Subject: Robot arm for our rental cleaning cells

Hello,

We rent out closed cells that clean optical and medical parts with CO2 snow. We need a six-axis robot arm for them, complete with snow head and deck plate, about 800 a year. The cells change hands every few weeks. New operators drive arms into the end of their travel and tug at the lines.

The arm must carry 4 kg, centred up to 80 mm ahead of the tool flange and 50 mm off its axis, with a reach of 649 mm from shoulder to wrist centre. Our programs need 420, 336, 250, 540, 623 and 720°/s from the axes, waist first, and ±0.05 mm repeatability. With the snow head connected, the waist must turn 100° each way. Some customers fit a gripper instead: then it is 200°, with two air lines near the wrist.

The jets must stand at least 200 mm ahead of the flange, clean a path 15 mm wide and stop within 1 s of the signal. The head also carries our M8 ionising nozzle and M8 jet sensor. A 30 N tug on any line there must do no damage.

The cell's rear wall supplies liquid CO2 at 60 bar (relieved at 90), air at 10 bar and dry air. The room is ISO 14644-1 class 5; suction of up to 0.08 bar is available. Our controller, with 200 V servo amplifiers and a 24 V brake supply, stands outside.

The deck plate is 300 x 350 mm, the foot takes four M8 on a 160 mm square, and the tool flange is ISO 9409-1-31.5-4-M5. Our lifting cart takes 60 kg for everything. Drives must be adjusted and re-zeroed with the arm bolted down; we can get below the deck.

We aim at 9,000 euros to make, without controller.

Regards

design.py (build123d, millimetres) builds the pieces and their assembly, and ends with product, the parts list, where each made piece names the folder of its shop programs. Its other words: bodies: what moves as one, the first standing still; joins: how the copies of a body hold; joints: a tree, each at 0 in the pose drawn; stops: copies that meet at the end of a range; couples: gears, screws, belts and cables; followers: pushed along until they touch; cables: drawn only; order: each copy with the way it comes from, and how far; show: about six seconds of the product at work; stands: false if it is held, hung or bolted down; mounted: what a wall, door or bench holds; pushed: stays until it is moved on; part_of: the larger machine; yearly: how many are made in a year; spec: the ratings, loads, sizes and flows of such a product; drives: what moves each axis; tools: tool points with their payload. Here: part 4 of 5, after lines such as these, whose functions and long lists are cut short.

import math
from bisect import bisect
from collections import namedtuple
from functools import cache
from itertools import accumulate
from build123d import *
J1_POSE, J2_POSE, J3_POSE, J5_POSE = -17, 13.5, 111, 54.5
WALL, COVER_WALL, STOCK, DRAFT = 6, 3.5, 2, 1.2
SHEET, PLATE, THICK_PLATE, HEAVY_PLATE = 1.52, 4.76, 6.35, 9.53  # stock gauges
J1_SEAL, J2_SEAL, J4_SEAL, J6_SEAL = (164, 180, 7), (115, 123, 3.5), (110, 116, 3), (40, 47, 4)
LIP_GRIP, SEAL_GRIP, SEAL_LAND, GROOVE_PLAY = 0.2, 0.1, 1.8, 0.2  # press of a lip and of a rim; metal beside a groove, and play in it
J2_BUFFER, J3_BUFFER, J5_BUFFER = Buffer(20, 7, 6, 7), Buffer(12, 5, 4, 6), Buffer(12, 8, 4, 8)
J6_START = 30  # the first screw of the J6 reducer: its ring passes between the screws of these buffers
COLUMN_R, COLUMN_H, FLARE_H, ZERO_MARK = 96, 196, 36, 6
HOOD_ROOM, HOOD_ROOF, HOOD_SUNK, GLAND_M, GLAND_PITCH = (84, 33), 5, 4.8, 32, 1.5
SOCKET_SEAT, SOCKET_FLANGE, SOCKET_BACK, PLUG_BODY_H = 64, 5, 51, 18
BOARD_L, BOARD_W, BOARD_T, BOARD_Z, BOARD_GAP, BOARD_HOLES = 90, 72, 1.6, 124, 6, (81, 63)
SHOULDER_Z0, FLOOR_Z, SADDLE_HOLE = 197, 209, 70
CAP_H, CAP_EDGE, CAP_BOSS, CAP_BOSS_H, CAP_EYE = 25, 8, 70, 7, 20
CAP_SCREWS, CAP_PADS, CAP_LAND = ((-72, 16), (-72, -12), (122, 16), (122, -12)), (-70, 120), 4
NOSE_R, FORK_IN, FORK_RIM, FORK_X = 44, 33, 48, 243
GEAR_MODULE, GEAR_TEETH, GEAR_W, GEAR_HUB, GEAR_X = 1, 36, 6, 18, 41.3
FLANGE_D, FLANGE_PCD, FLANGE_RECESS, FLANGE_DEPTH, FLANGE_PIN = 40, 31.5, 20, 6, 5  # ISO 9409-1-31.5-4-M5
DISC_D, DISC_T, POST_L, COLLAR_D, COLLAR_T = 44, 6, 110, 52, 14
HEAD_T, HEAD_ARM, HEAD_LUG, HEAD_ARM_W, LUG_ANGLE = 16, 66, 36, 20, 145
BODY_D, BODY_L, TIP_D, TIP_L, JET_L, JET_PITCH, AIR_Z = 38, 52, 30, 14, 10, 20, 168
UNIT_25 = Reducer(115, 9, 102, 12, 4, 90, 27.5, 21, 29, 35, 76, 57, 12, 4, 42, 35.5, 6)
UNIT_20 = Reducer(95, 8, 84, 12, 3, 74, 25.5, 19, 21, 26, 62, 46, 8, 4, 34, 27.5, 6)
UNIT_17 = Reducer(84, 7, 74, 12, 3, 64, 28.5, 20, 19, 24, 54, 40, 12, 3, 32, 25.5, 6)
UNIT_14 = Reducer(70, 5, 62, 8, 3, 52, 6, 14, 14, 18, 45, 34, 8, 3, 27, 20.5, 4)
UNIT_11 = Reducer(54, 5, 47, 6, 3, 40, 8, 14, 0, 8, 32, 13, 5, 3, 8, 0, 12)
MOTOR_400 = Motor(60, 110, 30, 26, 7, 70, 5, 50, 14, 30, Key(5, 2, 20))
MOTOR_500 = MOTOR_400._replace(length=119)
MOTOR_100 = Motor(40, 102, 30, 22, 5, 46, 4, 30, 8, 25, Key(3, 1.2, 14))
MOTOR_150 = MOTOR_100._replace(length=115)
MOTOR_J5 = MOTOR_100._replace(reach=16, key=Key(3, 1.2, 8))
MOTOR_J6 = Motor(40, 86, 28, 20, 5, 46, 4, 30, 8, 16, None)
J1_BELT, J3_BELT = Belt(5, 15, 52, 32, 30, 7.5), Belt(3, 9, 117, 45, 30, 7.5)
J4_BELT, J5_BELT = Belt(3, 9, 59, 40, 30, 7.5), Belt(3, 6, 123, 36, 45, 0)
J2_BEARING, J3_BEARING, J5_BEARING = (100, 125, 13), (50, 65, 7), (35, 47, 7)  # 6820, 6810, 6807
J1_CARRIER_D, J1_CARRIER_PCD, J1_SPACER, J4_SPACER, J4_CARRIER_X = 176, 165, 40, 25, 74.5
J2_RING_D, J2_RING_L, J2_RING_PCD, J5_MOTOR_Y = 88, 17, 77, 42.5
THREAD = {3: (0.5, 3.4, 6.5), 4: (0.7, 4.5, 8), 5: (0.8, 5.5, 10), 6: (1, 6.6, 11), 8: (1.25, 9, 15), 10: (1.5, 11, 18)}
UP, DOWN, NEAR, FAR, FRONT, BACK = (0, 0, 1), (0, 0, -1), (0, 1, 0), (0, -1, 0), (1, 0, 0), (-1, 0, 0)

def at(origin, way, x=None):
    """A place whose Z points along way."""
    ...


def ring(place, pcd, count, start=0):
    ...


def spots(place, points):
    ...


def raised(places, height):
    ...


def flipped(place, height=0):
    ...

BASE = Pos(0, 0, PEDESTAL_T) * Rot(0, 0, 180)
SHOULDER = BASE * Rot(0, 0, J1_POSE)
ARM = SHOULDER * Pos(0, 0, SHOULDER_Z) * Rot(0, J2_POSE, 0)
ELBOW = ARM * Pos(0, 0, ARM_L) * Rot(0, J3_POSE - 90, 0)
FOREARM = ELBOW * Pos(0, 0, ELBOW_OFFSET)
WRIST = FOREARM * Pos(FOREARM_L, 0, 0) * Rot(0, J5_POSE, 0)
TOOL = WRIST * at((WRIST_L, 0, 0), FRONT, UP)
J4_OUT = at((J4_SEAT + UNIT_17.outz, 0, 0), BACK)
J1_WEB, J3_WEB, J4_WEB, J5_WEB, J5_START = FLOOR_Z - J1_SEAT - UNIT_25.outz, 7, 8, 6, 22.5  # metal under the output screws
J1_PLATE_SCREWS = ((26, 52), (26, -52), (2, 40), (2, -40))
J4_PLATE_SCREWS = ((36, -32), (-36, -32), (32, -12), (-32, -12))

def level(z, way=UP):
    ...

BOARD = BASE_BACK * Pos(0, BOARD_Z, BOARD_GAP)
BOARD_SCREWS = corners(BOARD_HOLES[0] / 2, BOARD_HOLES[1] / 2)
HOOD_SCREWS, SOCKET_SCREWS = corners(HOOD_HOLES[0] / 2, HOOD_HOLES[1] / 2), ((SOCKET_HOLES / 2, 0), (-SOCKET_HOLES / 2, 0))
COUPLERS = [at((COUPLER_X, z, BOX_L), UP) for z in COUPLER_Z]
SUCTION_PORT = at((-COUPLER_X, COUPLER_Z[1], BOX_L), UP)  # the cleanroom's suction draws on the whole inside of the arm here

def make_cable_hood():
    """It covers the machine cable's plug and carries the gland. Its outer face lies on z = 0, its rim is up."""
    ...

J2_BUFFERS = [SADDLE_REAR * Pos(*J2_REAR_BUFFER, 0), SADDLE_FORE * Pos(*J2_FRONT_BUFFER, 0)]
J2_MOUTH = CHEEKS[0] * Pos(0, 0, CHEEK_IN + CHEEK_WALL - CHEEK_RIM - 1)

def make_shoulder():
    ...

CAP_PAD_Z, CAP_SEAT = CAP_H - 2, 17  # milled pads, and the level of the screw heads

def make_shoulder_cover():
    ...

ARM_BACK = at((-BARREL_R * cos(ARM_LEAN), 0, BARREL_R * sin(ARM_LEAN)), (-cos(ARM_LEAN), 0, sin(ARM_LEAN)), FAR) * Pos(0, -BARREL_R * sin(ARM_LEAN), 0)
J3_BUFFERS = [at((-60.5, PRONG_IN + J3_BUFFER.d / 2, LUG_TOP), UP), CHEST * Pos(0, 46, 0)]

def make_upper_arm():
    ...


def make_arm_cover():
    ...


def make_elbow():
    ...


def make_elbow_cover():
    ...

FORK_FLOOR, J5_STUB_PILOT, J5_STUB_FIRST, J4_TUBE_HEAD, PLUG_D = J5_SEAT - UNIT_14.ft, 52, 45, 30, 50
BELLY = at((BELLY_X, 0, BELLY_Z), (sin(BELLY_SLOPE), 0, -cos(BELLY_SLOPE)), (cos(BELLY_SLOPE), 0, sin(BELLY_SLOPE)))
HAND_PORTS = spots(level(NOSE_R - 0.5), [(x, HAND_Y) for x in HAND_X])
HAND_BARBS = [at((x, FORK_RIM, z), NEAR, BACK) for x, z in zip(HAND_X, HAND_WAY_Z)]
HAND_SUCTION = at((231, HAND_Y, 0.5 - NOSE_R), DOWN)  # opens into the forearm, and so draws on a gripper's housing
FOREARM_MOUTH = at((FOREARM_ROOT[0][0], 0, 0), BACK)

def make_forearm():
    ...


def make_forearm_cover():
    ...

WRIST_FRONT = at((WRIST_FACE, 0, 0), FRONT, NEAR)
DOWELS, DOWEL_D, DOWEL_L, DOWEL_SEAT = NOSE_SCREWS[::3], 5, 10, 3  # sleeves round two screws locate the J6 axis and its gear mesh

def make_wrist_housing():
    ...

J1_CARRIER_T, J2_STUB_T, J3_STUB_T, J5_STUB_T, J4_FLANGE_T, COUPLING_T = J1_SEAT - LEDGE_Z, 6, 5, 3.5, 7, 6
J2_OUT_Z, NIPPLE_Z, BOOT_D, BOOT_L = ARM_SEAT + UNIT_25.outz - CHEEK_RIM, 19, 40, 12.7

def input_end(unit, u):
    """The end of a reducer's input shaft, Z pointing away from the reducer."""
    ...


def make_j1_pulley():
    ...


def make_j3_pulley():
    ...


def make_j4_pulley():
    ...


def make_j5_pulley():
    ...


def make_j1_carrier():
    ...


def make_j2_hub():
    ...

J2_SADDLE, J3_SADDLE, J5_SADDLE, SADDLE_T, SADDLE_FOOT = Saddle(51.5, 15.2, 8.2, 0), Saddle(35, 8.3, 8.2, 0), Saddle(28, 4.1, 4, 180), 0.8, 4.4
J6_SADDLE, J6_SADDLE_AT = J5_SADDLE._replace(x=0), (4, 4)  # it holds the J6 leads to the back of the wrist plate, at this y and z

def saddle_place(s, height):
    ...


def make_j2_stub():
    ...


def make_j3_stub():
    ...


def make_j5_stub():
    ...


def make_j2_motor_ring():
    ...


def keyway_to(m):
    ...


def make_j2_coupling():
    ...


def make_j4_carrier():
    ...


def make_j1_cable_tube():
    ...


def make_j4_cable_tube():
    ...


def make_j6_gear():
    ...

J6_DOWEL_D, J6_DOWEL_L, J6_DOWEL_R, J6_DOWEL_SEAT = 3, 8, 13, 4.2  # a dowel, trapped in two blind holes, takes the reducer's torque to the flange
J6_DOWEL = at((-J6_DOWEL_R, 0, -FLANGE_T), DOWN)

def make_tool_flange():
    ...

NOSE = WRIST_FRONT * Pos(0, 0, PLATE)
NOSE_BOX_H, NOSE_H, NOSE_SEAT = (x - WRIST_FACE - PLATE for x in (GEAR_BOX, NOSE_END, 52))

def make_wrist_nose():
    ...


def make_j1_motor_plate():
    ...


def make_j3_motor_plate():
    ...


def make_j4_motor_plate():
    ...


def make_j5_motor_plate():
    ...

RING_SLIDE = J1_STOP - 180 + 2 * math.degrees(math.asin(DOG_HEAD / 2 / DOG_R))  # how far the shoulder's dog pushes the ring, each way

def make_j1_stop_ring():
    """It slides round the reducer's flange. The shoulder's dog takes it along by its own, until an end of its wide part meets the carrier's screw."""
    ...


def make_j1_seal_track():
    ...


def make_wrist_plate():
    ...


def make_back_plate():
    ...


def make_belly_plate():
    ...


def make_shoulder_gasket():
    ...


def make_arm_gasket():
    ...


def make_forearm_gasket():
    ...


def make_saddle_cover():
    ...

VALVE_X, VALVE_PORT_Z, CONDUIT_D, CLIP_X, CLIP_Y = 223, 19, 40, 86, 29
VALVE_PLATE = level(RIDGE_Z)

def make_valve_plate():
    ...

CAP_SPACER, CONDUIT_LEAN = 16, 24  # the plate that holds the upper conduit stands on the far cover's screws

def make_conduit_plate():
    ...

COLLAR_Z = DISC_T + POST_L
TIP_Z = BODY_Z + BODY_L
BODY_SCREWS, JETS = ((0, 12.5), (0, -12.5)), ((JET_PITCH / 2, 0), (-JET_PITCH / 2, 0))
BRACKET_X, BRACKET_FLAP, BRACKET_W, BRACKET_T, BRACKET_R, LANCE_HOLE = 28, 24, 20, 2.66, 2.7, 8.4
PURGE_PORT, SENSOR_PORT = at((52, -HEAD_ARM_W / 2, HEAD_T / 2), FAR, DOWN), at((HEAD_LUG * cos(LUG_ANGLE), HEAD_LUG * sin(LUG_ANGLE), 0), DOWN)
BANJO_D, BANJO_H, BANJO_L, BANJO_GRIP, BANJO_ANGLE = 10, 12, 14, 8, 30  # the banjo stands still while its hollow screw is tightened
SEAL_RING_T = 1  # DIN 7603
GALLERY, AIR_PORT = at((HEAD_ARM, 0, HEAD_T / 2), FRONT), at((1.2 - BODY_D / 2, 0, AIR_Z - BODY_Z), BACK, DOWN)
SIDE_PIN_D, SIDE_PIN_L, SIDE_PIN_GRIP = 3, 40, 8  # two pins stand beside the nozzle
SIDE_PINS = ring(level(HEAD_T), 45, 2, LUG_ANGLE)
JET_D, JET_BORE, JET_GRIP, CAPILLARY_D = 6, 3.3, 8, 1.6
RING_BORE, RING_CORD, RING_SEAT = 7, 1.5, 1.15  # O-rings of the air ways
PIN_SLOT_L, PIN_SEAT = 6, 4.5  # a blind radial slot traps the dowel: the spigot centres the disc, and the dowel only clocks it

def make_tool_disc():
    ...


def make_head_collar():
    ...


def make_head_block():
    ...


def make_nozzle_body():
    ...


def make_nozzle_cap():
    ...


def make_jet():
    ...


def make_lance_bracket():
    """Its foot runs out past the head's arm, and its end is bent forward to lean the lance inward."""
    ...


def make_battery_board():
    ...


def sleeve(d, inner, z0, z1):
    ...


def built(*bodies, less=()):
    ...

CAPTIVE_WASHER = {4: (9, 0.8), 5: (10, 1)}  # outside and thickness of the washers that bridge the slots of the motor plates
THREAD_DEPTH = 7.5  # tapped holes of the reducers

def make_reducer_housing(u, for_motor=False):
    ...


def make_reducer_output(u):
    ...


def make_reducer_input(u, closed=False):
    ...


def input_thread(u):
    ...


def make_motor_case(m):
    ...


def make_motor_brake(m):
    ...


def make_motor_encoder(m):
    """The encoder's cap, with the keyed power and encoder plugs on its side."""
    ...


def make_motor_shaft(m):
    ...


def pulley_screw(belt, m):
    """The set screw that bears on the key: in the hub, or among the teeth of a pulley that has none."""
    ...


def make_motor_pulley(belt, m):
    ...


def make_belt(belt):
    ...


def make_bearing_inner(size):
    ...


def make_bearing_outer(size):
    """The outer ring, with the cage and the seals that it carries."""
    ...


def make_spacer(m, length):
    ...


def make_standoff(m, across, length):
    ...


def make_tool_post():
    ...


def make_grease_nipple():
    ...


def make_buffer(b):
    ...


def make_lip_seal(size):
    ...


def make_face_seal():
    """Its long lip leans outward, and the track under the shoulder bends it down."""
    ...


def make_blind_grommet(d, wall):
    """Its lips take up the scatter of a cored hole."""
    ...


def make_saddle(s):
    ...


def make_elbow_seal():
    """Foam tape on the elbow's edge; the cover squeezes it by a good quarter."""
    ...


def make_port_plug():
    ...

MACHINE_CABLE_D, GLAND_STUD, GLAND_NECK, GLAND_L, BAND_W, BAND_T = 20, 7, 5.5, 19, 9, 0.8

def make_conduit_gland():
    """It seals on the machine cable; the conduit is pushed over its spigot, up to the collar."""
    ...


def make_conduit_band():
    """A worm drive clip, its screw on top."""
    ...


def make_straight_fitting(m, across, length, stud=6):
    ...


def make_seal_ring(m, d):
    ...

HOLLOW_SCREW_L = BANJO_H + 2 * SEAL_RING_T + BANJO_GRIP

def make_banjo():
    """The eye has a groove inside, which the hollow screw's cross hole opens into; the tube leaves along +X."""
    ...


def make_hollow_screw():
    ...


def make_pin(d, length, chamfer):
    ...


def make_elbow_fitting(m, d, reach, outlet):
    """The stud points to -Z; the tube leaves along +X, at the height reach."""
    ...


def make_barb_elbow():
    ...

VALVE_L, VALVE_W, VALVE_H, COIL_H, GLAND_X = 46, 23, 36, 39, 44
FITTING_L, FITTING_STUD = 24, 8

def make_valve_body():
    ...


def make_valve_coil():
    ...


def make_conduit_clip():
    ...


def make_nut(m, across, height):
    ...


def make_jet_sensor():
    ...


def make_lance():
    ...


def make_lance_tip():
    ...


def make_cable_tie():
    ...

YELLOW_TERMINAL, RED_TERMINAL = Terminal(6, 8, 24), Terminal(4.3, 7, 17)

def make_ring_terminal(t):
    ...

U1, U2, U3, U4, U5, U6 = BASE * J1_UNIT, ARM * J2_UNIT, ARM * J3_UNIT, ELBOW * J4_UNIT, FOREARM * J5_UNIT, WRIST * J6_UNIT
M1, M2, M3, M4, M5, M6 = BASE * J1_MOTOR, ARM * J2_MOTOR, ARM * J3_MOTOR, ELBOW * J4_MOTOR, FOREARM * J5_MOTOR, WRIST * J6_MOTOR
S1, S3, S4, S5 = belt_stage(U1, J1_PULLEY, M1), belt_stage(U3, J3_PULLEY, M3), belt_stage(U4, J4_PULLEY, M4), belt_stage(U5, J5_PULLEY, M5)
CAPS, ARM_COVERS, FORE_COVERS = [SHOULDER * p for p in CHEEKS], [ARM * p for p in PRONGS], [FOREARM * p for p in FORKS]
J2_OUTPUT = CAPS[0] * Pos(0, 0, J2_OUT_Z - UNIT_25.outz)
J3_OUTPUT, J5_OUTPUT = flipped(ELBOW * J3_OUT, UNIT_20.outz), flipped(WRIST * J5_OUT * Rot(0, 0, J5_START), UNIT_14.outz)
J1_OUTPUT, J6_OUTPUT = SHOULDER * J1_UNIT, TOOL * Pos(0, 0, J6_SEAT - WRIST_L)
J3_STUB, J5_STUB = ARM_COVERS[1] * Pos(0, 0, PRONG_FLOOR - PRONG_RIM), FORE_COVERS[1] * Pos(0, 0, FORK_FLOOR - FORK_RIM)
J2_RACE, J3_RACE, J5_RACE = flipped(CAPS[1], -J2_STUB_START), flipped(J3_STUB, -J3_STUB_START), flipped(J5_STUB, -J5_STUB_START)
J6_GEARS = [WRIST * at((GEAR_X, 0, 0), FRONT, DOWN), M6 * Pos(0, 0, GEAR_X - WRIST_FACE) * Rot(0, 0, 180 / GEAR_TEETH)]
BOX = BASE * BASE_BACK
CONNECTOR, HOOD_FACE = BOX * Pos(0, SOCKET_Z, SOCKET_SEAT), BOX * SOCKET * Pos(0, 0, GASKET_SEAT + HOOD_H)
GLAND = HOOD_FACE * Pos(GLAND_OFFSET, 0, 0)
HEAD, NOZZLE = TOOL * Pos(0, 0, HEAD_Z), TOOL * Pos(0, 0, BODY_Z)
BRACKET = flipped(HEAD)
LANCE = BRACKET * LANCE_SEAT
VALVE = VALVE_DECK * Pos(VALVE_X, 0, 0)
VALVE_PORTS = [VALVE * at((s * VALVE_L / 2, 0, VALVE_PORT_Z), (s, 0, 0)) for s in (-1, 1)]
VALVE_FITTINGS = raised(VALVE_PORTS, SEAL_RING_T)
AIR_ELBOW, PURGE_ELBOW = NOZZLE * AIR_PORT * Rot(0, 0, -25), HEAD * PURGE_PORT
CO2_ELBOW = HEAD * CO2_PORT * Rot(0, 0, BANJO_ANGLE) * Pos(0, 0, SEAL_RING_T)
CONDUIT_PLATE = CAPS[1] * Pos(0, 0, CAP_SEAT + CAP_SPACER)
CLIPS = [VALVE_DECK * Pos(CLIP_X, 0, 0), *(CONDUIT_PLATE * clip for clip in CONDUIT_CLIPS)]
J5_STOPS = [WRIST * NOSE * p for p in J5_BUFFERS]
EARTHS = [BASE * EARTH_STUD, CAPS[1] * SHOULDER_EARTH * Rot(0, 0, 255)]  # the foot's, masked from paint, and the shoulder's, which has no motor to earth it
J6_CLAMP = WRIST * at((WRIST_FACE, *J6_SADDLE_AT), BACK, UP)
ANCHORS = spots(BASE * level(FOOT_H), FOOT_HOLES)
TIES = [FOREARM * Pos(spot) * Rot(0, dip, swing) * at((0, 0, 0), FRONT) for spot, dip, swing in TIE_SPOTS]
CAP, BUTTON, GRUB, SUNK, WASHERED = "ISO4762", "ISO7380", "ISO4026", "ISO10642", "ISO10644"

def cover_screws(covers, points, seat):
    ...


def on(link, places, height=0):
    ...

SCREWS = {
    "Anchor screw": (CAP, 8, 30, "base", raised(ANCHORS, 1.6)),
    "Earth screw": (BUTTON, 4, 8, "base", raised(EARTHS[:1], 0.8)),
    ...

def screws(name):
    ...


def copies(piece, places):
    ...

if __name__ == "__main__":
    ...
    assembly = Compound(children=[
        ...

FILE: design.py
        flipped(HOOD_FACE) * make_cable_hood(),  # Cable hood-1
        *screws("Hood screw"),  # Hood screw
        GLAND * make_conduit_gland(),  # Conduit gland-1
        GLAND * Pos(0, 0, GLAND_NECK) * make_conduit_band(),  # Conduit band-1
        *copies(make_straight_fitting(10, 13, 10), on(BOX, COUPLERS)),  # Media coupler
        BOX * SUCTION_PORT * make_straight_fitting(10, 16, 14),  # Suction coupler-1
        BASE * BOARD * make_battery_board(),  # Battery board-1
        *copies(make_spacer(3, BOARD_GAP), raised(spots(BASE * BOARD, BOARD_SCREWS), -BOARD_GAP)),  # Board spacer
        *screws("Board screw"),  # Board screw

        U1 * make_j1_carrier(),  # J1 carrier-1
        *screws("J1 carrier screw"),  # J1 carrier screw
        U1 * make_reducer_housing(UNIT_25),  # J1 reducer housing-1
        J1_OUTPUT * make_reducer_output(UNIT_25),  # J1 reducer output-1
        S1.input * make_reducer_input(UNIT_25),  # J1 wave generator-1
        *screws("J1 flange screw"),  # J1 flange screw
        S1.pulley * make_j1_pulley(),  # J1 pulley-1
        *screws("J1 pulley screw"),  # J1 pulley screw
        S1.belt * make_belt(J1_BELT),  # J1 belt-1
        S1.motor_pulley * make_motor_pulley(J1_BELT, MOTOR_400),  # J1 motor pulley-1
        *screws("J1 set screw"),  # J1 set screw
        M1 * make_motor_case(MOTOR_400),  # J1 motor stator-1
        M1 * make_motor_brake(MOTOR_400),  # J1 brake-1
        M1 * make_motor_encoder(MOTOR_400),  # J1 encoder-1
        S1.shaft * make_motor_shaft(MOTOR_400),  # J1 motor rotor-1
        *screws("J1 motor screw"),  # J1 motor screw
        M1 * make_j1_motor_plate(),  # J1 motor plate-1
        *copies(make_standoff(5, 8, J1_SPACER), raised(spots(M1, J1_PLATE_SCREWS), THICK_PLATE)),  # J1 spacer
        *screws("J1 plate screw"),  # J1 plate screw
        U1 * make_j1_stop_ring(),  # J1 stop ring-1
        *screws("J1 ring screw"),  # J1 ring screw
        *screws("J1 stop screw"),  # J1 stop screw
        BASE * level(COLUMN_H - J1_SEAL[2]) * make_face_seal(),  # J1 seal-1

        SHOULDER * make_shoulder(),  # Shoulder-1
        SHOULDER * level(SHOULDER_Z0) * make_j1_seal_track(),  # J1 seal track-1
        *screws("J1 output screw"),  # J1 output screw
        *screws("J1 dog screw"),  # J1 dog screw
        SHOULDER * level(FLOOR_Z) * make_j1_cable_tube(),  # J1 cable tube-1
        SHOULDER * make_saddle_cover(),  # Saddle cover-1
        *screws("Saddle screw"),  # Saddle screw
        *copies(make_buffer(J2_BUFFER), on(SHOULDER, J2_BUFFERS)),  # J2 buffer
        flipped(SHOULDER * J2_MOUTH, -SEAL_LAND - GROOVE_PLAY / 2) * make_lip_seal(J2_SEAL),  # J2 seal-1
        CAPS[0] * make_j2_hub(),  # J2 hub-1
        *screws("J2 hub screw"),  # J2 hub screw
        *screws("J2 output screw"),  # J2 output screw
        CAPS[0] * Pos(0, 0, NIPPLE_Z) * make_grease_nipple(),  # Grease nipple-1
        CAPS[0] * Pos(0, 0, NIPPLE_Z) * built(sleeve(BOOT_D, CAP_EYE, 0, BOOT_L)),  # Nipple seal-1
        CAPS[1] * make_j2_stub(),  # J2 stub-1
        *screws("J2 stub screw"),  # J2 stub screw
        CAPS[1] * saddle_place(J2_SADDLE, J2_STUB_T) * make_saddle(J2_SADDLE),  # J2 saddle-1
        *screws("J2 saddle screw"),  # J2 saddle screw
        EARTHS[1] * make_ring_terminal(RED_TERMINAL),  # Shoulder earth terminal-1
        *screws("Shoulder earth screw"),  # Shoulder earth screw
        *copies(make_shoulder_gasket(), CAPS),  # Shoulder gasket
        *copies(make_shoulder_cover(), CAPS),  # Shoulder cover
        *screws("Shoulder cover screw"),  # Shoulder cover screw
        CAPS[1] * Pos(0, 0, CAP_H + CAP_BOSS_H) * make_blind_grommet(CAP_EYE, COVER_WALL),  # Cover plug-1
        *copies(make_spacer(3, CAP_SPACER), cover_screws(CAPS[1:], CAP_SCREWS, CAP_SEAT)),  # Conduit spacer
        CONDUIT_PLATE * make_conduit_plate(),  # Conduit plate-1
        *screws("Conduit plate screw"),  # Conduit plate screw

        ARM * make_upper_arm(),  # Upper arm-1
        *copies(make_buffer(J3_BUFFER), on(ARM, J3_BUFFERS)),  # J3 buffer
        J2_RACE * make_bearing_inner(J2_BEARING),  # J2 bearing inner-1
        J2_RACE * make_bearing_outer(J2_BEARING),  # J2 bearing outer-1
        U2 * make_reducer_housing(UNIT_25, for_motor=True),  # J2 reducer housing-1
        J2_OUTPUT * make_reducer_output(UNIT_25),  # J2 reducer output-1
        U2 * make_reducer_input(UNIT_25, closed=True),  # J2 wave generator-1
        *screws("J2 flange screw"),  # J2 flange screw
        input_end(U2, UNIT_25) * make_j2_coupling(),  # J2 coupling-1
        *screws("J2 coupling screw"),  # J2 coupling screw
        *screws("J2 set screw"),  # J2 set screw
        M2 * make_j2_motor_ring(),  # J2 motor ring-1
        *screws("J2 ring screw"),  # J2 ring screw
        M2 * make_motor_case(MOTOR_500),  # J2 motor stator-1
        M2 * make_motor_brake(MOTOR_500),  # J2 brake-1
        M2 * make_motor_encoder(MOTOR_500),  # J2 encoder-1
        M2 * make_motor_shaft(MOTOR_500),  # J2 motor rotor-1
        *screws("J2 motor screw"),  # J2 motor screw
        ARM * ARM_BACK * make_back_plate(),  # Back plate-1
        *screws("Back screw"),  # Back screw
        *copies(make_arm_gasket(), ARM_COVERS),  # Arm gasket
        *copies(make_arm_cover(), ARM_COVERS),  # Arm cover
        *screws("Arm cover screw"),  # Arm cover screw

        U3 * make_reducer_housing(UNIT_20),  # J3 reducer housing-1
        J3_OUTPUT * make_reducer_output(UNIT_20),  # J3 reducer output-1
        S3.input * make_reducer_input(UNIT_20),  # J3 wave generator-1
        *screws("J3 flange screw"),  # J3 flange screw
        S3.pulley * make_j3_pulley(),  # J3 pulley-1
        *screws("J3 pulley screw"),  # J3 pulley screw
        S3.belt * make_belt(J3_BELT),  # J3 belt-1
        S3.motor_pulley * make_motor_pulley(J3_BELT, MOTOR_150),  # J3 motor pulley-1
        *screws("J3 set screw"),  # J3 set screw
        M3 * make_motor_case(MOTOR_150),  # J3 motor stator-1
        M3 * make_motor_brake(MOTOR_150),  # J3 brake-1
        M3 * make_motor_encoder(MOTOR_150),  # J3 encoder-1
        S3.shaft * make_motor_shaft(MOTOR_150),  # J3 motor rotor-1
        *screws("J3 motor screw"),  # J3 motor screw
        M3 * make_j3_motor_plate(),  # J3 motor plate-1
        *screws("J3 plate screw"),  # J3 plate screw
        J3_STUB * make_j3_stub(),  # J3 stub-1
        *screws("J3 stub screw"),  # J3 stub screw
        J3_STUB * saddle_place(J3_SADDLE, J3_STUB_T) * make_saddle(J3_SADDLE),  # J3 saddle-1
        *screws("J3 saddle screw"),  # J3 saddle screw
        J3_RACE * make_bearing_inner(J3_BEARING),  # J3 bearing inner-1
        J3_RACE * make_bearing_outer(J3_BEARING),  # J3 bearing outer-1

        ELBOW * make_elbow(),  # Elbow-1
        *screws("J3 output screw"),  # J3 output screw
        ELBOW * make_elbow_seal(),  # Elbow seal-1
        ELBOW * make_elbow_cover(),  # Elbow cover-1
        *screws("Elbow top screw"),  # Elbow top screw
        *screws("Elbow rear screw"),  # Elbow rear screw
        U4 * make_j4_carrier(),  # J4 carrier-1
        *screws("J4 carrier screw"),  # J4 carrier screw
        U4 * make_reducer_housing(UNIT_17),  # J4 reducer housing-1
        U4 * make_reducer_output(UNIT_17),  # J4 reducer output-1
        S4.input * make_reducer_input(UNIT_17),  # J4 wave generator-1
        *screws("J4 flange screw"),  # J4 flange screw
        S4.pulley * make_j4_pulley(),  # J4 pulley-1
        *screws("J4 pulley screw"),  # J4 pulley screw
        S4.belt * make_belt(J4_BELT),  # J4 belt-1
        S4.motor_pulley * make_motor_pulley(J4_BELT, MOTOR_100),  # J4 motor pulley-1
        *screws("J4 set screw"),  # J4 set screw
        M4 * make_motor_case(MOTOR_100),  # J4 motor stator-1
        M4 * make_motor_brake(MOTOR_100),  # J4 brake-1
        M4 * make_motor_encoder(MOTOR_100),  # J4 encoder-1
        S4.shaft * make_motor_shaft(MOTOR_100),  # J4 motor rotor-1
        *screws("J4 motor screw"),  # J4 motor screw
        M4 * make_j4_motor_plate(),  # J4 motor plate-1
        *copies(make_standoff(4, 7, J4_SPACER), raised(spots(M4, J4_PLATE_SCREWS), PLATE)),  # J4 spacer
        *screws("J4 plate screw"),  # J4 plate screw

        FOREARM * make_forearm(),  # Forearm-1
        FOREARM * FOREARM_MOUTH * Pos(0, 0, -SEAL_LAND - GROOVE_PLAY / 2 - J4_SEAL[2]) * make_lip_seal(J4_SEAL),  # J4 seal-1
        *screws("J4 output screw"),  # J4 output screw
        flipped(FOREARM * J4_OUT, -J4_WEB) * make_j4_cable_tube(),  # J4 cable tube-1
        FOREARM * at((FORK_X, 0, 0), FRONT) * make_blind_grommet(PLUG_D, WALL),  # Fork plug-1
        FOREARM * BELLY * make_belly_plate(),  # Belly plate-1
        *screws("Belly screw"),  # Belly screw
        *copies(make_forearm_gasket(), FORE_COVERS),  # Forearm gasket
        *copies(make_forearm_cover(), FORE_COVERS),  # Forearm cover
        *screws("Forearm cover screw"),  # Forearm cover screw
        U5 * make_reducer_housing(UNIT_14),  # J5 reducer housing-1
        J5_OUTPUT * make_reducer_output(UNIT_14),  # J5 reducer output-1
        S5.input * make_reducer_input(UNIT_14),  # J5 wave generator-1
        *screws("J5 flange screw"),  # J5 flange screw
        S5.pulley * make_j5_pulley(),  # J5 pulley-1
        *screws("J5 pulley screw"),  # J5 pulley screw
        S5.belt * make_belt(J5_BELT),  # J5 belt-1
        S5.motor_pulley * make_motor_pulley(J5_BELT, MOTOR_J5),  # J5 motor pulley-1
        *screws("J5 set screw"),  # J5 set screw
        M5 * make_motor_case(MOTOR_J5),  # J5 motor stator-1
        M5 * make_motor_brake(MOTOR_J5),  # J5 brake-1
        M5 * make_motor_encoder(MOTOR_J5),  # J5 encoder-1
        S5.shaft * make_motor_shaft(MOTOR_J5),  # J5 motor rotor-1
        *screws("J5 motor screw"),  # J5 motor screw
        M5 * make_j5_motor_plate(),  # J5 motor plate-1
        *screws("J5 plate screw"),  # J5 plate screw
        J5_STUB * make_j5_stub(),  # J5 stub-1
        *screws("J5 stub screw"),  # J5 stub screw
        J5_STUB * saddle_place(J5_SADDLE, J5_STUB_T) * make_saddle(J5_SADDLE),  # J5 saddle-1
        *screws("J5 saddle screw"),  # J5 saddle screw
        J5_RACE * make_bearing_inner(J5_BEARING),  # J5 bearing inner-1
        J5_RACE * make_bearing_outer(J5_BEARING),  # J5 bearing outer-1

        WRIST * make_wrist_housing(),  # Wrist housing-1
        *screws("J5 output screw"),  # J5 output screw
        WRIST * WRIST_FRONT * make_wrist_plate(),  # Wrist plate-1
        *copies(built(sleeve(DOWEL_D - 0.02, 3.2, -DOWEL_L / 2, DOWEL_L / 2)), spots(WRIST * WRIST_FRONT * Pos(0, 0, PLATE / 2), DOWELS)),  # Wrist dowel
        WRIST * NOSE * make_wrist_nose(),  # Wrist nose-1
        *screws("Nose screw"),  # Nose screw
        *screws("Grease screw"),  # Grease screw
        *copies(built(sleeve(J5_BUFFER.d, J5_BUFFER.m + 0.2, 0, J5_BUFFER.high)), J5_STOPS),  # J5 buffer
        *screws("Wrist buffer screw"),  # Wrist buffer screw
        WRIST * NOSE * Pos(0, 0, NOSE_H - J6_SEAL[2]) * make_lip_seal(J6_SEAL),  # J6 seal-1
        M6 * make_motor_case(MOTOR_J6),  # J6 motor stator-1
        M6 * make_motor_brake(MOTOR_J6),  # J6 brake-1
        M6 * make_motor_encoder(MOTOR_J6),  # J6 encoder-1
        M6 * Rot(0, 0, 180 / GEAR_TEETH) * make_motor_shaft(MOTOR_J6),  # J6 motor rotor-1
        *screws("J6 motor screw"),  # J6 motor screw
        J6_CLAMP * make_saddle(J6_SADDLE),  # J6 saddle-1
        *screws("J6 saddle screw"),  # J6 saddle screw
        *copies(make_j6_gear(), J6_GEARS),  # J6 gear
        *screws("J6 input set screw"),  # J6 input set screw
        *screws("J6 motor set screw"),  # J6 motor set screw
        U6 * Rot(0, 0, J6_START) * make_reducer_housing(UNIT_11),  # J6 reducer housing-1
        J6_OUTPUT * make_reducer_output(UNIT_11),  # J6 reducer output-1
        U6 * make_reducer_input(UNIT_11),  # J6 wave generator-1
        *screws("J6 flange screw"),  # J6 flange screw
        TOOL * J6_DOWEL * Pos(0, 0, -J6_DOWEL_L / 2) * make_pin(J6_DOWEL_D, J6_DOWEL_L, 0.3),  # J6 dowel-1
        TOOL * make_tool_flange(),  # Tool flange-1
        *screws("J6 output screw"),  # J6 output screw

        TOOL * make_tool_disc(),  # Tool disc-1
        TOOL * Pos(FLANGE_PCD / 2, 0, PIN_SEAT - 10.2) * make_pin(FLANGE_PIN, 10, 0.5),  # Tool pin-1
        *copies(make_tool_post(), ring(TOOL * Pos(0, 0, DISC_T), FLANGE_PCD, 4, 45)),  # Tool post
        TOOL * Pos(0, 0, COLLAR_Z) * make_head_collar(),  # Head collar-1
        *screws("Collar screw"),  # Collar screw
        HEAD * make_head_block(),  # Head block-1
        *screws("Head screw"),  # Head screw
        *copies(make_pin(SIDE_PIN_D, SIDE_PIN_L, 0.3), on(HEAD, SIDE_PINS, -SIDE_PIN_GRIP)),  # Side pin
        HEAD * GALLERY * Pos(0, 0, SEAL_RING_T) * make_port_plug(),  # Gallery plug-1
        HEAD * GALLERY * make_seal_ring(10, 13.5),  # Gallery seal-1
        *copies(built(Solid.make_torus((RING_BORE + RING_CORD) / 2, RING_CORD / 2)), spots(NOZZLE * Pos(0, 0, RING_SEAT / 2), JETS)),  # Air seal
        NOZZLE * make_nozzle_body(),  # Nozzle body-1
        *screws("Nozzle screw"),  # Nozzle screw
        TOOL * Pos(0, 0, TIP_Z) * make_nozzle_cap(),  # Nozzle cap-1
        *copies(make_jet(), spots(TOOL * Pos(0, 0, TIP_Z + TIP_L), JETS)),  # Jet
        *copies(built(sleeve(CAPILLARY_D, 0.3, 0, 80)), spots(NOZZLE * Pos(0, 0, -4.5), JETS)),  # Capillary
        AIR_ELBOW * make_elbow_fitting(6, 14, 31, 19),  # Air elbow-1
        PURGE_ELBOW * make_elbow_fitting(5, 11, 10, 20),  # Purge elbow-1
        CO2_ELBOW * make_banjo(),  # CO2 elbow-1

        *copies(make_seal_ring(5, 7.5), [CO2_ELBOW * Pos(0, 0, z) for z in (-SEAL_RING_T, BANJO_H)]),  # CO2 seal
        CO2_ELBOW * Pos(0, 0, BANJO_H + SEAL_RING_T) * make_hollow_screw(),  # CO2 hollow screw-1
        HEAD * SENSOR_PORT * make_jet_sensor(),  # Jet sensor-1
        BRACKET * make_lance_bracket(),  # Lance bracket-1
        *screws("Bracket screw"),  # Bracket screw
        LANCE * make_lance(),  # Lance-1
        LANCE * make_lance_tip(),  # Lance tip-1
        *copies(make_nut(8, 13, 4), [LANCE, flipped(LANCE, -BRACKET_T)]),  # Lance nut

        FOREARM * VALVE_PLATE * make_valve_plate(),  # Valve plate-1
        *screws("Valve plate screw"),  # Valve plate screw
        VALVE * make_valve_body(),  # Valve body-1
        VALVE * make_valve_coil(),  # Valve coil-1
        *screws("Valve screw"),  # Valve screw
        *copies(make_seal_ring(10, 13.5), VALVE_PORTS),  # Valve seal
        *copies(make_straight_fitting(10, 14, FITTING_L, FITTING_STUD), VALVE_FITTINGS),  # Valve fitting
        *copies(make_conduit_clip(), CLIPS),  # Conduit clip
        *screws("Clip screw"),  # Clip screw
        *screws("Rear clip screw"),  # Rear clip screw
        *copies(make_elbow_fitting(5, 10, 10, 11), on(FOREARM, [*HAND_PORTS, HAND_SUCTION])),  # Hand air elbow
        *copies(make_barb_elbow(), on(FOREARM, HAND_BARBS)),  # Hand air barb
        *copies(make_cable_tie(), TIES),  # Cable tie
    ])


# ================================================================ Product
def point(place, x=0, y=0, z=0):
    return (place * Pos(x, y, z)).position


def way(place, direction=UP):
    return point(place, *direction) - place.position


def listed(vector):
    return [round(v, 4) for v in vector]


# ---- Pieces
WHITE, CAST, BAR, SHEET_ALLOY, STEEL = "#e9ebea paint", "aluminium A356", "aluminium 6061-T6", "aluminium 5052-H32", "steel C45"
MADE = {
    **{name: (CAST, WHITE) for name in ("Base", "Shoulder", "Shoulder cover", "Upper arm", "Arm cover", "Elbow", "Elbow cover", "Forearm", "Forearm cover",
                                        "Wrist housing")},
    "Connector box": (CAST, "#3c4350 paint"), "Wrist nose": (BAR, WHITE), "Box lid": (SHEET_ALLOY, "#c9ccd0 paint"),
    "Valve plate": (SHEET_ALLOY, "#2b2c2e paint"),
    **{name: (SHEET_ALLOY, WHITE) for name in ("Saddle cover", "Back plate", "Belly plate", "Bottom plate")},
    **{name: (SHEET_ALLOY, "aluminium") for name in ("Harness plate", "J3 motor plate", "J4 motor plate", "J5 motor plate")},
    "J1 motor plate": ("mild steel S235", "zinc steel"), "Wrist plate": (SHEET_ALLOY, WHITE),
    **{name: ("stainless steel 304", "stainless steel") for name in ("Lance bracket", "Pedestal plate")},
    **{name: (STEEL, "blackened steel") for name in ("J1 carrier", "J2 hub", "J2 coupling")}, "J2 stub": (STEEL, "zinc steel"),
    "J6 gear": ("case-hardening steel 16MnCr5", "bright steel"),
    **{name: (BAR, "aluminium") for name in ("J2 motor ring", "J4 carrier", "J1 pulley", "J3 pulley", "J4 pulley", "J5 pulley", "Tool disc", "Head collar",
                                             "Head block", "Nozzle body", "J3 stub", "J5 stub")},
    "J1 cable tube": (BAR, "aluminium"), "J4 cable tube": (BAR, "aluminium"), "Nozzle cap": ("acetal (POM)", "black plastic"),
    "Tool flange": ("stainless steel 303", "stainless steel"), "Jet": ("stainless steel 303", "stainless steel"), "Battery board": ("FR4", "green"),
    **{f"{name} gasket": ("rubber NBR", "#b9bcbb rubber") for name in ("Box", "Arm", "Forearm")}, "Shoulder gasket": ("foam", "#b9bcbb foam"),
    "J1 stop ring": ("mild steel S235", "zinc steel"), "Conduit plate": (SHEET_ALLOY, "aluminium"),
    "J1 seal track": ("stainless spring steel 301", "stainless steel"), "Cable hood": (BAR, "#8d9499 paint"), "Hood gasket": ("rubber NBR", "#6f7372 rubber"),
}


def thread(place, d, length, male=False, pitch=None):
    return {"male": male, "d": d, "pitch": pitch or THREAD[d][0], "from": listed(place.position), "to": listed(point(place, z=-length))}


def bought(name, material, finish, grams, threads=(), **more):
    return {"bought": name, "material": material, "finish": finish, "grams": grams, **({"threads": list(threads)} if threads else {}), **more}


def reducer_pieces(joint, u, name, grams):
    name = f"strain wave reducer, {name}"
    cover = [thread(p, 4, THREAD_DEPTH) for p in ring(level(-u.depth, DOWN), J2_RING_PCD, 4)] if joint == "J2" else []
    inputs = [thread(p, 3, input_thread(u)) for p in ring(level(-u.depth - u.stub, DOWN), u.ipcd, 6)] if u.bore else []
    return {f"{joint} reducer housing": bought(name, "alloy steel", "grey steel", grams[0], cover),
            f"{joint} reducer output": bought(name, "bearing steel", "bright steel", grams[1],
                                              [thread(p, u.om, THREAD_DEPTH) for p in ring(level(u.outz), u.opcd, u.on)]),
            f"{joint} wave generator": bought(name, "alloy steel", "bright steel", grams[2], inputs)}


def motor_pieces(joint, watts, torque, grams):
    name = f"AC servo motor 200 V {watts} W, {torque} N m, with 24 V brake and absolute encoder"
    looks = (("motor stator", "electrical steel", "black paint"), ("brake", "steel", "grey steel"), ("encoder", "PBT", "black plastic"),
             ("motor rotor", "steel", "bright steel"))
    return {f"{joint} {part}": bought(name, material, finish, g) for (part, material, finish), g in zip(looks, grams)}


def belt_pieces(joint, belt, m, grams):
    screw, profile = pulley_screw(belt, m), f"HTD {belt.pitch}M"
    return {f"{joint} belt": bought(f"timing belt {profile}, {belt.width} wide, endless, {belt.pitch * belt.teeth} long", "rubber", "black rubber", grams[0],
                                    flexible=True),
            f"{joint} motor pulley": bought(f"timing pulley {profile}, {belt.driver} teeth, {belt.width} mm belt, bore {m.shaft} with keyway", "aluminium 6061",
                                            "aluminium", grams[1], [thread(at((screw.r, 0, screw.z), FRONT), screw.m, screw.r - keyway_to(m))])}


def bearing_pieces(joint, size, grams):
    name = "thin section ball bearing {} x {} x {}, sealed".format(*size)
    return {f"{joint} bearing {part}": bought(name, "bearing steel", "bright steel", round(grams * share))
            for part, share in (("inner", 0.35), ("outer", 0.65))}


ORIGIN = Location()
VALVE_NAME = "2/2 solenoid valve for liquid CO2, 24 V 8 W, 10 MPa, brass, ports M10 x 1, with plug"
GLAND_NAME = f"cable gland M{GLAND_M} x {GLAND_PITCH} with O-ring, cable 14 to 21, with spigot and worm drive clip for corrugated conduit NW 48"
CONNECTOR_NAME = "of a keyed rack and panel connector, 56 crimp contacts 250 V 13 A"
LANCE_NAME = "ionising nozzle M8, 24 V 2 W"
PIECES = {
    **{name: {"folder": name.lower().replace(" ", "_"), "material": material, "finish": finish} for name, (material, finish) in MADE.items()},
    **{name: {"bought": f"{standard} M{m}x{length}", "finish": "blackened steel" if name[1].isdigit() else "stainless steel"}
       for name, (standard, m, length, _, _) in SCREWS.items() if standard != WASHERED},
    **{name: bought(f"socket cap screw M{m} x {length}, class 12.9, with captive hardened washer to ISO 10644", "alloy steel", "blackened steel",
                    {4: 2.2, 5: 4}[m], [thread(ORIGIN, m, length - CAPTIVE_WASHER[m][1], True)])
       for name, (standard, m, length, _, _) in SCREWS.items() if standard == WASHERED},
    **reducer_pieces("J1", UNIT_25, "hollow unit 25, 80 to 1, 87 N m average, 137 peak, bore 29", (1480, 430, 140)),
    **reducer_pieces("J2", UNIT_25, "unit 25 with input flange and a grease port in its output, 100 to 1, 108 N m average, 157 peak", (1480, 430, 140)),
    **reducer_pieces("J3", UNIT_20, "hollow unit 20, 100 to 1, 49 N m average, 82 peak, bore 21", (970, 280, 85)),
    **reducer_pieces("J4", UNIT_17, "hollow unit 17, 50 to 1, 26 N m average, 34 peak, bore 19", (710, 210, 82)),
    **reducer_pieces("J5", UNIT_14, "flat unit 14, 80 to 1, 7.7 N m average, 16 peak, bore 14", (205, 110, 25)),
    **reducer_pieces("J6", UNIT_11, "flat unit 11, 50 to 1, 5.5 N m average, 8.3 peak, shaft 8, output with a dowel hole", (145, 66, 9)),
    **motor_pieces("J1", 400, 1.3, (990, 400, 100, 160)), **motor_pieces("J2", 500, 1.6, (1120, 400, 100, 190)),
    **motor_pieces("J3", 150, 0.48, (520, 200, 60, 56)), **motor_pieces("J4", 100, 0.32, (420, 200, 60, 46)),
    **motor_pieces("J5", 100, 0.32, (420, 200, 60, 43)), **motor_pieces("J6", 50, 0.16, (265, 190, 55, 36)),
    **belt_pieces("J1", J1_BELT, MOTOR_400, (15, 85)), **belt_pieces("J3", J3_BELT, MOTOR_150, (7, 24)),
    **belt_pieces("J4", J4_BELT, MOTOR_100, (4, 24)), **belt_pieces("J5", J5_BELT, MOTOR_J5, (5, 34)),
    **bearing_pieces("J2", J2_BEARING, 310), **bearing_pieces("J3", J3_BEARING, 52), **bearing_pieces("J5", J5_BEARING, 29),
    "Anchor washer": {"bought": "ISO7089 M8", "finish": "stainless steel"},
    "Tool pin": {"bought": "ISO2338 5x10"},
    "J6 dowel": {"bought": f"ISO2338 {J6_DOWEL_D}x{J6_DOWEL_L}"},
    "Lance nut": {"bought": "ISO4035 M8", "finish": "stainless steel"},
    "Side pin": {"bought": f"ISO2338 {SIDE_PIN_D}x{SIDE_PIN_L}", "finish": "stainless steel"},
    "Earth terminal": bought("ring terminal M4, yellow, 4 to 6 mm2", "copper", "yellow plastic", 2),
    "Shoulder earth terminal": bought("ring terminal M4, red, 0.5 to 1.5 mm2", "copper", "red plastic", 0.7),
    "Machine connector": bought(f"panel half {CONNECTOR_NAME}", "PBT", "black plastic", 45,
                                [thread(ORIGIN, 4, 10), *(thread(p, 3, SOCKET_FLANGE) for p in spots(ORIGIN, SOCKET_SCREWS))]),
    "Machine plug": bought(f"cable half {CONNECTOR_NAME}", "PBT", "black plastic", 45),
    "Conduit gland": bought(GLAND_NAME, "PA6", "black plastic", 25, [thread(ORIGIN, GLAND_M, GLAND_STUD, True, GLAND_PITCH)]),
    "Conduit band": bought(GLAND_NAME, "stainless steel", "stainless steel", 17),
    "Media coupler": bought("push-in bulkhead coupler M10, 4 mm tube, with stopper", "brass", "black plastic", 10, [thread(ORIGIN, 10, 6, True)]),
    "Suction coupler": bought("push-in coupler M10, 8 mm tube", "brass", "black plastic", 14, [thread(ORIGIN, 10, 6, True)]),
    "Board spacer": bought("spacer sleeve M3 x 6", "aluminium", "aluminium", 0.3),
    "Conduit spacer": bought(f"spacer sleeve M3 x {CAP_SPACER}", "stainless steel", "stainless steel", 2.5),
    **{name: bought(f"hexagon standoff M{m} x {length}, male and female", "steel", "zinc steel", grams,
                    [thread(level(length + 1.6 * m), m, 1.6 * m, True), thread(level(0, DOWN), m, 2 * m)])
       for name, m, length, grams in (("J1 spacer", 5, J1_SPACER, 17), ("J4 spacer", 4, J4_SPACER, 8))},
    **{name: bought(f"polyurethane buffer {b.d} x {b.high}, 90 Shore A, stud M{b.m}", "TPU", "#4a4a46 rubber", grams, [thread(ORIGIN, b.m, b.stud, True)])
       for name, b, grams in (("J2 buffer", J2_BUFFER, 9), ("J3 buffer", J3_BUFFER, 2))},
    "J5 buffer": bought(f"polyurethane stop sleeve {J5_BUFFER.d} x {J5_BUFFER.high} on a steel bush, for M{J5_BUFFER.m}", "TPU", "#4a4a46 rubber", 1.5),
    "J1 seal": bought("axial lip seal {} x {} x {}".format(*J1_SEAL), "rubber NBR", "#6f7372 rubber", 21),
    **{f"{joint} seal": bought("rotary lip seal {} x {} x {}".format(*size), "rubber NBR", "#6f7372 rubber", grams)
       for joint, size, grams in (("J2", J2_SEAL, 4), ("J4", J4_SEAL, 3), ("J6", J6_SEAL, 2))},
    "Grease nipple": bought("grease nipple DIN 71412 A, M6", "brass", "brass", 4, [thread(ORIGIN, 6, 5.5, True)]),
    "Fork plug": bought("blind grommet for a 50 hole in a 6 wall", "rubber", "white rubber", 8),
    "Cover plug": bought("blind grommet for a 20 hole in a 3.5 wall", "rubber", "white rubber", 2),
    "Harness grommet": bought("split strain relief grommet for a 32 hole, for a bundle of 20 to 24", "rubber", "black rubber", 3),
    **{f"{joint} saddle": bought(f"cable saddle {2 * s.half:.0f} x {s.high:.0f}, coated", "stainless steel", "black plastic", grams)
       for joint, s, grams in (("J2", J2_SADDLE, 3), ("J3", J3_SADDLE, 2), ("J5", J5_SADDLE, 1), ("J6", J6_SADDLE, 1))},
    "Nipple seal": bought("self-adhesive EPDM foam ring 40 x 20 x 12.7", "foam", "#b9bcbb foam", 1),
    "Elbow seal": bought("self-adhesive EPDM foam tape 3 x 3", "foam", "#6f7372 foam", 1),
    "Wrist dowel": bought("dowel sleeve 5 x 3.2 x 10", "steel", "bright steel", 1),
    "Gallery plug": bought("screw plug DIN908 M10x1", "stainless steel", "stainless steel", 7, [thread(ORIGIN, 10, 8, True, 1)]),
    "Gallery seal": bought("sealing ring DIN7603 A 10 x 13.5 x 1", "aluminium", "aluminium", 0.2),
    "Air seal": {"bought": f"ORING {RING_BORE}x{RING_CORD}"},
    "Conduit clip": bought("P-clip 40, 12 wide", "stainless steel", "black rubber", 16),
    "Tool post": bought("hexagon standoff M5 x 110, male and female", "aluminium", "aluminium", 25,
                        [thread(ORIGIN, 5, DISC_T + 7, True), thread(level(POST_L), 5, 10)]),
    "Capillary": bought("capillary tube 1.6 x 0.3 bore, 80 long", "stainless steel", "stainless steel", 1.2),
    "Air elbow": bought("push-in elbow with flow control, M6, 6 mm tube", "PBT", "#1f6fc4 plastic", 14, [thread(ORIGIN, 6, 4.5, True)]),
    "Purge elbow": bought("push-in elbow M5, 6 mm tube", "PBT", "#6fa0d8 plastic", 6, [thread(ORIGIN, 5, 4.5, True)]),
    "CO2 elbow": bought("banjo eye for M5, with compression nut for 3.2 mm tube, 200 bar", "stainless steel", "stainless steel", 8),
    "CO2 hollow screw": bought(f"banjo bolt M5 x {HOLLOW_SCREW_L}, 200 bar", "stainless steel", "stainless steel", 5,
                               [thread(level(BANJO_GRIP + 2 - HOLLOW_SCREW_L), 5, BANJO_GRIP + 2, True)]),
    "CO2 seal": bought("sealing ring DIN7603 A 5 x 7.5 x 1", "copper", "copper", 0.2),
    "Valve seal": bought("sealing ring DIN7603 A 10 x 13.5 x 1", "copper", "copper", 0.5),
    "Hand air barb": bought("barb elbow M5 with sealing washer, 4 mm tube", "brass", "nickel", 3, [thread(ORIGIN, 5, 3.5, True)]),
    "Hand air elbow": bought("push-in elbow M5, 4 mm tube, with stopper", "PBT", "white plastic", 4, [thread(ORIGIN, 5, 4.5, True)]),
    "Cable tie": bought("cable tie 3.6 wide", "PA6", "black plastic", 0.3, flexible=True),
    "Jet sensor": bought("optical jet sensor M8, 24 V 0.5 W", "PBT", "#d8b21c plastic", 18, [thread(ORIGIN, 8, HEAD_T, True)]),
    "Lance": bought(LANCE_NAME, "PBT", "black plastic", 14, [thread(level(14), 8, 23, True)]),
    "Lance tip": bought(LANCE_NAME, "brass", "brass", 10),
    "Valve body": bought(VALVE_NAME, "brass", "brass", 250, [thread(at((s * VALVE_L / 2, 0, VALVE_PORT_Z), (s, 0, 0)), 10, 8, pitch=1) for s in (1, -1)]),
    "Valve coil": bought(VALVE_NAME, "PA6", "#26302e plastic", 170),
    "Valve fitting": bought("compression fitting M10 x 1, 3.2 mm tube, 200 bar, with a 10 micron frit", "stainless steel", "stainless steel", 22,
                            [thread(ORIGIN, 10, FITTING_STUD, True, 1)]),
}
COUNT = {**{name: len(row[4]) for name, row in SCREWS.items()}, "Anchor washer": 4, "Media coupler": 2, "Board spacer": 4, "J1 spacer": 4, "J4 spacer": 4,
         "Shoulder cover": 2, "Arm cover": 2, "Forearm cover": 2, "Tool post": 4, "Jet": 2, "Capillary": 2, "Lance nut": 2, "Valve fitting": 2,
         "Shoulder gasket": 2, "Arm gasket": 2, "Forearm gasket": 2, "Hand air elbow": 3, "Cable tie": 3, "Side pin": 2, "Wrist dowel": 2,
         "Air seal": 2, "J2 buffer": 2, "J3 buffer": 2, "J5 buffer": 2, "Conduit spacer": 4, "Conduit clip": 3, "Hand air barb": 2, "CO2 seal": 2,
         "Valve seal": 2}


def every(*names):
    """The copies of these pieces; a name that has its number stands for itself."""
    return [copy for name in names for copy in ([name] if name[-2] == "-" else [f"{name}-{k + 1}" for k in range(COUNT.get(name, 1))])]


def motor_parts(joint):
    return [f"{joint} motor stator", f"{joint} brake", f"{joint} encoder"]


# ---- Bodies, joints and drives
BODIES = {
    "base": ["Base", "Pedestal plate"],
    "shoulder": ["Shoulder", "J1 reducer output", "J1 cable tube", "Saddle cover", "J2 buffer", "J2 hub", "J2 reducer output", "Grease nipple", "J2 stub",
                 "J2 bearing inner", "Shoulder gasket", "Shoulder cover", "Nipple seal", "J2 saddle", "Shoulder earth terminal", "J2 seal", "Cover plug",
                 "J1 seal track", "Conduit spacer", "Conduit plate", "Conduit clip-2", "Conduit clip-3"],
    "stop ring": ["J1 stop ring"],
    "upper arm": ["Upper arm", "J2 bearing outer", "J2 reducer housing", "J2 motor ring", *motor_parts("J2"), "Back plate", "Arm gasket", "Arm cover",
                  "J3 reducer housing", *motor_parts("J3"), "J3 motor plate", "J3 belt", "J3 stub", "J3 bearing inner", "J3 saddle", "J3 buffer"],
    "elbow": ["Elbow", "J3 reducer output", "J3 bearing outer", "Elbow cover", "J4 carrier", "J4 reducer housing", *motor_parts("J4"), "J4 motor plate",
              "J4 spacer", "J4 belt", "Elbow seal"],
    "forearm": ["Forearm", "J4 reducer output", "J4 cable tube", "Fork plug", "Belly plate", "Forearm gasket", "Forearm cover", "J5 reducer housing",
                *motor_parts("J5"), "J5 motor plate", "J5 belt", "J5 stub", "J5 bearing inner", "Valve plate", "Valve body", "Valve coil", "Valve fitting",
                "Conduit clip-1", "Hand air elbow", "Hand air barb", "J4 seal", "J5 saddle", "Valve seal",
                "Cable tie"],
    "wrist": ["Wrist housing", "J5 reducer output", "J5 bearing outer", "Wrist plate", "Wrist dowel", "Wrist nose", *motor_parts("J6"), "J6 reducer housing",
              "J5 buffer", "J6 seal", "J6 saddle"],
    "flange": ["Tool flange", "J6 reducer output", "Tool disc", "Tool pin", "Tool post", "Head collar", "Head block", "Nozzle body", "Nozzle cap", "Jet",
               "Capillary", "Air elbow", "CO2 elbow", "Jet sensor", "Lance bracket", "Lance", "Lance tip", "Lance nut", "Gallery plug", "Gallery seal",
               "Air seal", "Purge elbow", "CO2 seal", "CO2 hollow screw", "Side pin", "J6 dowel"],
    **{f"{j} input": [f"{j} wave generator", f"{j} pulley"] for j in ("J1", "J3", "J4", "J5")},
    **{f"{j} rotor": [f"{j} motor rotor", f"{j} motor pulley"] for j in ("J1", "J3", "J4", "J5")},
    "J2 input": ["J2 wave generator", "J2 coupling", "J2 motor rotor"],
    "J6 input": ["J6 wave generator", "J6 gear-1"],
    "J6 rotor": ["J6 motor rotor", "J6 gear-2"],
}

# The rated torque is at most motor x ratio x the reducer's efficiency (0.65 from 80 to 1, else 0.7) and the reducer's average; the peak is the reducer's.
# The ranges are the arm's own. With this cell's head and hoses, the controller's user limits are J1 -120 to 120, J3 up to 150, J4 -60 to 60, J5 above -100 and J6 -90 to 90.
Axle = namedtuple("Axle", "name on moves place axis limits pose holder motor ratio rated peak speed")
AXES = [
    Axle("J1", "base", "shoulder", SHOULDER, UP, (-240, 240), J1_POSE, "base", M1, -80, 63, 137, 420),
    Axle("J2", "shoulder", "upper arm", ARM, NEAR, (-120, 120), J2_POSE, "upper arm", M2, 100, 104, 157, 336),
    Axle("J3", "upper arm", "elbow", ELBOW, NEAR, (0, 164), J3_POSE, "upper arm", M3, -100, 45, 82, 250),
    Axle("J4", "elbow", "forearm", FOREARM, FRONT, (-200, 200), 0, "elbow", M4, -50, 13, 34, 540),
    Axle("J5", "forearm", "wrist", WRIST, NEAR, (-120, 120), J5_POSE, "forearm", M5, -80, 7.7, 16, 623),
    Axle("J6", "wrist", "flange", TOOL, UP, (-360, 360), 0, "wrist", M6, -50, 5, 8.3, 720),
]


def hinge(name, fixed, moves, place, axis, **more):
    return {"name": name, "type": "hinge", "on": fixed, "moves": moves, "at": listed(place.position), "axis": listed(axis), **more}


# The limits are the controller's. Beyond them J1 meets its sliding stop, and J2, J3 and J5 their buffers; J4 and J6 have no hard stop
JOINTS, COUPLES = [hinge("J1 stop", "base", "stop ring", U1, UP, range=[-round(RING_SLIDE, 1), round(RING_SLIDE, 1)])], []
for a in AXES:
    axis, shaft, rotor = way(a.place, a.axis), f"{a.name} input", f"{a.name} rotor"
    JOINTS += [hinge(a.name, a.on, a.moves, a.place, axis, range=[limit - a.pose for limit in a.limits]), hinge(shaft, a.holder, shaft, a.place, axis)]
    COUPLES.append({"follows": shaft, "drive": a.name, "ratio": a.ratio, "between": every(f"{a.name} wave generator", f"{a.name} reducer output"),
                    "unit": True})
    if rotor in BODIES:
        JOINTS.append(hinge(rotor, a.holder, rotor, a.motor, axis))
        stage = ({"ratio": -1, "between": ["J6 gear-2", "J6 gear-1"]} if a.name == "J6" else
                 {"between": every(f"{a.name} motor pulley", f"{a.name} pulley"), "belt": f"{a.name} belt-1"})
        COUPLES.append({"follows": rotor, "drive": shaft, **stage})

JOINS = [
    ["J1 cable tube-1", "Shoulder-1", "glue"], ["J4 cable tube-1", "Forearm-1", "glue"], ["Fork plug-1", "Forearm-1", "snap"],
    ["Harness grommet-1", "Harness plate-1", "snap"], ["Cover plug-1", "Shoulder cover-2", "snap"], *([jet, "Nozzle body-1", "press"] for jet in every("Jet")),
    ["J1 seal-1", "Base-1", "press"], ["J2 seal-1", "Shoulder-1", "press"], ["J4 seal-1", "Forearm-1", "press"], ["J6 seal-1", "Wrist nose-1", "press"],
    # The thin bearings slide in with a low-strength retaining compound, so they find their own place along the axis and can be drawn again
    *([f"{joint} bearing inner-1", f"{joint} stub-1", "glue"] for joint in ("J2", "J3", "J5")),
    ["J2 bearing outer-1", "Upper arm-1", "glue"], ["J3 bearing outer-1", "Elbow-1", "glue"], ["J5 bearing outer-1", "Wrist housing-1", "glue"],
    ["Elbow seal-1", "Elbow-1", "glue"], ["Nipple seal-1", "J2 hub-1", "glue"], ["J1 seal track-1", "Shoulder-1", "glue"],
    *([pin, "Head block-1", "press"] for pin in every("Side pin")),
    *([tube, "Head block-1", "glue"] for tube in every("Capillary")),  # low-temperature epoxy, cured with the tips centred in the jets
]


# ---- Order of assembly
def put(names, direction=None, travel=40):
    names = [names] if isinstance(names, str) else names
    step = {"put": names if names[0].startswith("@") else every(*names)}
    return step if direction is None else {**step, "from": listed(direction), "travel": travel}


def drive_in(*names):
    """Steps that drive these screws, one for each direction that they come from."""
    steps = []
    for name in names:
        _, _, length, _, places = SCREWS[name]
        ways = {}
        for k, place in enumerate(places):
            ways.setdefault(tuple(listed(way(place))), []).append(f"{name}-{k + 1}")
        steps += [{"put": group, "from": list(direction), "travel": length + 40} for direction, group in ways.items()]
    return steps


def group(name, *steps):
    return {"group": name, "steps": list(steps)}


def reducer(joint):
    return [f"{joint} reducer housing", f"{joint} reducer output", f"{joint} wave generator"]


def whole_motor(joint):
    return [*motor_parts(joint), f"{joint} motor rotor"]


def motor_group(joint, motor):
    """The endless belt is hung on the motor's pulley. It then slides on to the reducer's, with the motor at the slack end of its slots."""
    return group(f"{joint} motor", put(whole_motor(joint)), put(f"{joint} motor plate", way(motor)), *drive_in(f"{joint} motor screw"),
                 put(f"{joint} motor pulley", way(motor)), *drive_in(f"{joint} set screw"), {"put": every(f"{joint} belt"), "in_place": "wound"})


def carrier_group(joint, unit, *more):
    back = way(unit, DOWN)
    return group(f"{joint} drive", put(f"{joint} carrier"), put(reducer(joint), way(unit), 60), *drive_in(f"{joint} flange screw"),
                 put(f"{joint} pulley", back), *drive_in(f"{joint} pulley screw"), put(f"{joint} spacer", back), put(f"@{joint} motor", back, 60),
                 *drive_in(f"{joint} plate screw"), *more)


def fork_steps(joint):
    """The reducer goes in from the near side, the stub with its bearing from the far side."""
    return [put(reducer(joint), near, 70), *drive_in(f"{joint} flange screw", f"{joint} output screw"),
            group(f"{joint} support", put(f"{joint} stub"), put([f"{joint} bearing inner", f"{joint} bearing outer"], near, 20)),
            put(f"@{joint} support", -near, 60), *drive_in(f"{joint} stub screw"), put(f"{joint} pulley", near), *drive_in(f"{joint} pulley screw"),
            put(f"@{joint} motor", near, 130), *drive_in(f"{joint} plate screw")]


def clamp_harness(joint):
    return [put(f"{joint} saddle", -near), *drive_in(f"{joint} saddle screw")]


def screw_in(name, places, travel=15):
    return [put(copy, way(place), travel) for copy, place in zip(every(name), places)]


def close(link):
    """Gasket and cover on both sides."""
    return [*(put(f"{link} {piece}-{k}", side) for k, side in ((1, near), (2, -near)) for piece in ("gasket", "cover")), *drive_in(f"{link} cover screw")]


def from_the_side(name, k):
    """An anchor comes in under the shoulder's overhang, then down into its hole."""
    return {"put": [f"{name}-{k + 1}"], "path": [[0, 0, 45], [0, math.copysign(120, ANCHORS[k].position.Y), 0]]}


near, ahead, down_tool, rear = way(ARM, NEAR), way(FOREARM, FRONT), way(TOOL), way(BOX)
# The harness is threaded and plugged before the saddles close on it; the J6 leads are plugged and clamped outside the wrist, and their spare coils up in it.
# The machine cable comes with its plug, gasket, hood and gland on it; the gland is tightened once the hood is down.
# The flat lids, the J2 hub and stub and both faces of the wrist plate go on with a bead of liquid gasket
ORDER = [
    put("Base"),
    motor_group("J1", M1), carrier_group("J1", U1, put("J1 stop ring", UP), *drive_in("J1 ring screw", "J1 stop screw")), put("@J1 drive", UP, 210),
    *drive_in("J1 carrier screw"), put("J1 seal", UP, 20),
    group("shoulder", put("Shoulder"), put("J1 seal track", DOWN), *drive_in("J1 dog screw"), put("J2 seal", near)), put("@shoulder", UP, 30),
    *drive_in("J1 output screw"), put("J1 cable tube", UP, 170), put("Saddle cover", UP), *drive_in("Saddle screw"),
    *screw_in("J2 buffer", on(SHOULDER, J2_BUFFERS)),
    group("upper arm", put("Upper arm"), put(["J2 bearing inner", "J2 bearing outer"], -near, 30), *screw_in("J3 buffer", on(ARM, J3_BUFFERS))),
    put("@upper arm", UP, 170),
    group("J2 drive", put(reducer("J2")), put("J2 coupling", -near), *drive_in("J2 coupling screw"), put("J2 motor ring", -near), *drive_in("J2 ring screw"),
          put(whole_motor("J2"), -near), *drive_in("J2 motor screw", "J2 set screw")),
    put("@J2 drive", near, 210), *drive_in("J2 flange screw"), put("J2 hub", near), *drive_in("J2 output screw", "J2 hub screw"),
    put("Grease nipple", near, 15), put("J2 stub", -near, 60), *drive_in("J2 stub screw"),
    put("Nipple seal", near), put(["J2 saddle", "Shoulder earth terminal"], -near), *drive_in("J2 saddle screw", "Shoulder earth screw"),
    put("Elbow", way(ARM), 130), motor_group("J3", M3), *fork_steps("J3"), *clamp_harness("J3"),
    motor_group("J4", M4), carrier_group("J4", U4), {"put": ["@J4 drive"], "path": [listed(ahead * 4), listed(way(ELBOW) * 15.5), listed(ahead * 140)]},
    *drive_in("J4 carrier screw"),
    group("forearm", put("Forearm"), put("J4 seal", -ahead, 20), put("Hand air barb", near, 15)), put("@forearm", ahead, 60),
    *drive_in("J4 output screw"), put("J4 cable tube", ahead, 330), put("Fork plug", ahead, 140),  # a 300 long bit reaches through the plug's hole
    put("Wrist housing", ahead, 140), motor_group("J5", M5), *fork_steps("J5"),
    group("J6 motor", put(whole_motor("J6")), put("Wrist plate", down_tool), *drive_in("J6 motor screw"), put("J6 gear-2", down_tool),
          *drive_in("J6 motor set screw"), put("J6 saddle", -down_tool), *drive_in("J6 saddle screw")),
    group("J6 reducer", put(reducer("J6")), put("J6 gear-1", -down_tool), *drive_in("J6 input set screw")),
    group("nose", put("Wrist nose"), put("@J6 reducer", -down_tool, 50), *drive_in("J6 flange screw"), put("J6 seal", down_tool, 20)),
    put("Wrist dowel", down_tool), put("@J6 motor", down_tool, 110), put("@nose", down_tool), *drive_in("Nose screw"),
    put("J6 dowel", down_tool, 20), put("Tool flange", down_tool), *drive_in("J6 output screw", "Grease screw"),
    put("J5 buffer", -near), *drive_in("Wrist buffer screw"), *clamp_harness("J5"),
    group("harness plate", put("Harness plate"), put("Harness grommet", rear)), put("@harness plate", rear), *drive_in("Harness plate screw"),
    put("Board spacer", rear), put("Battery board", rear), *drive_in("Board screw"), put("Box gasket", rear),
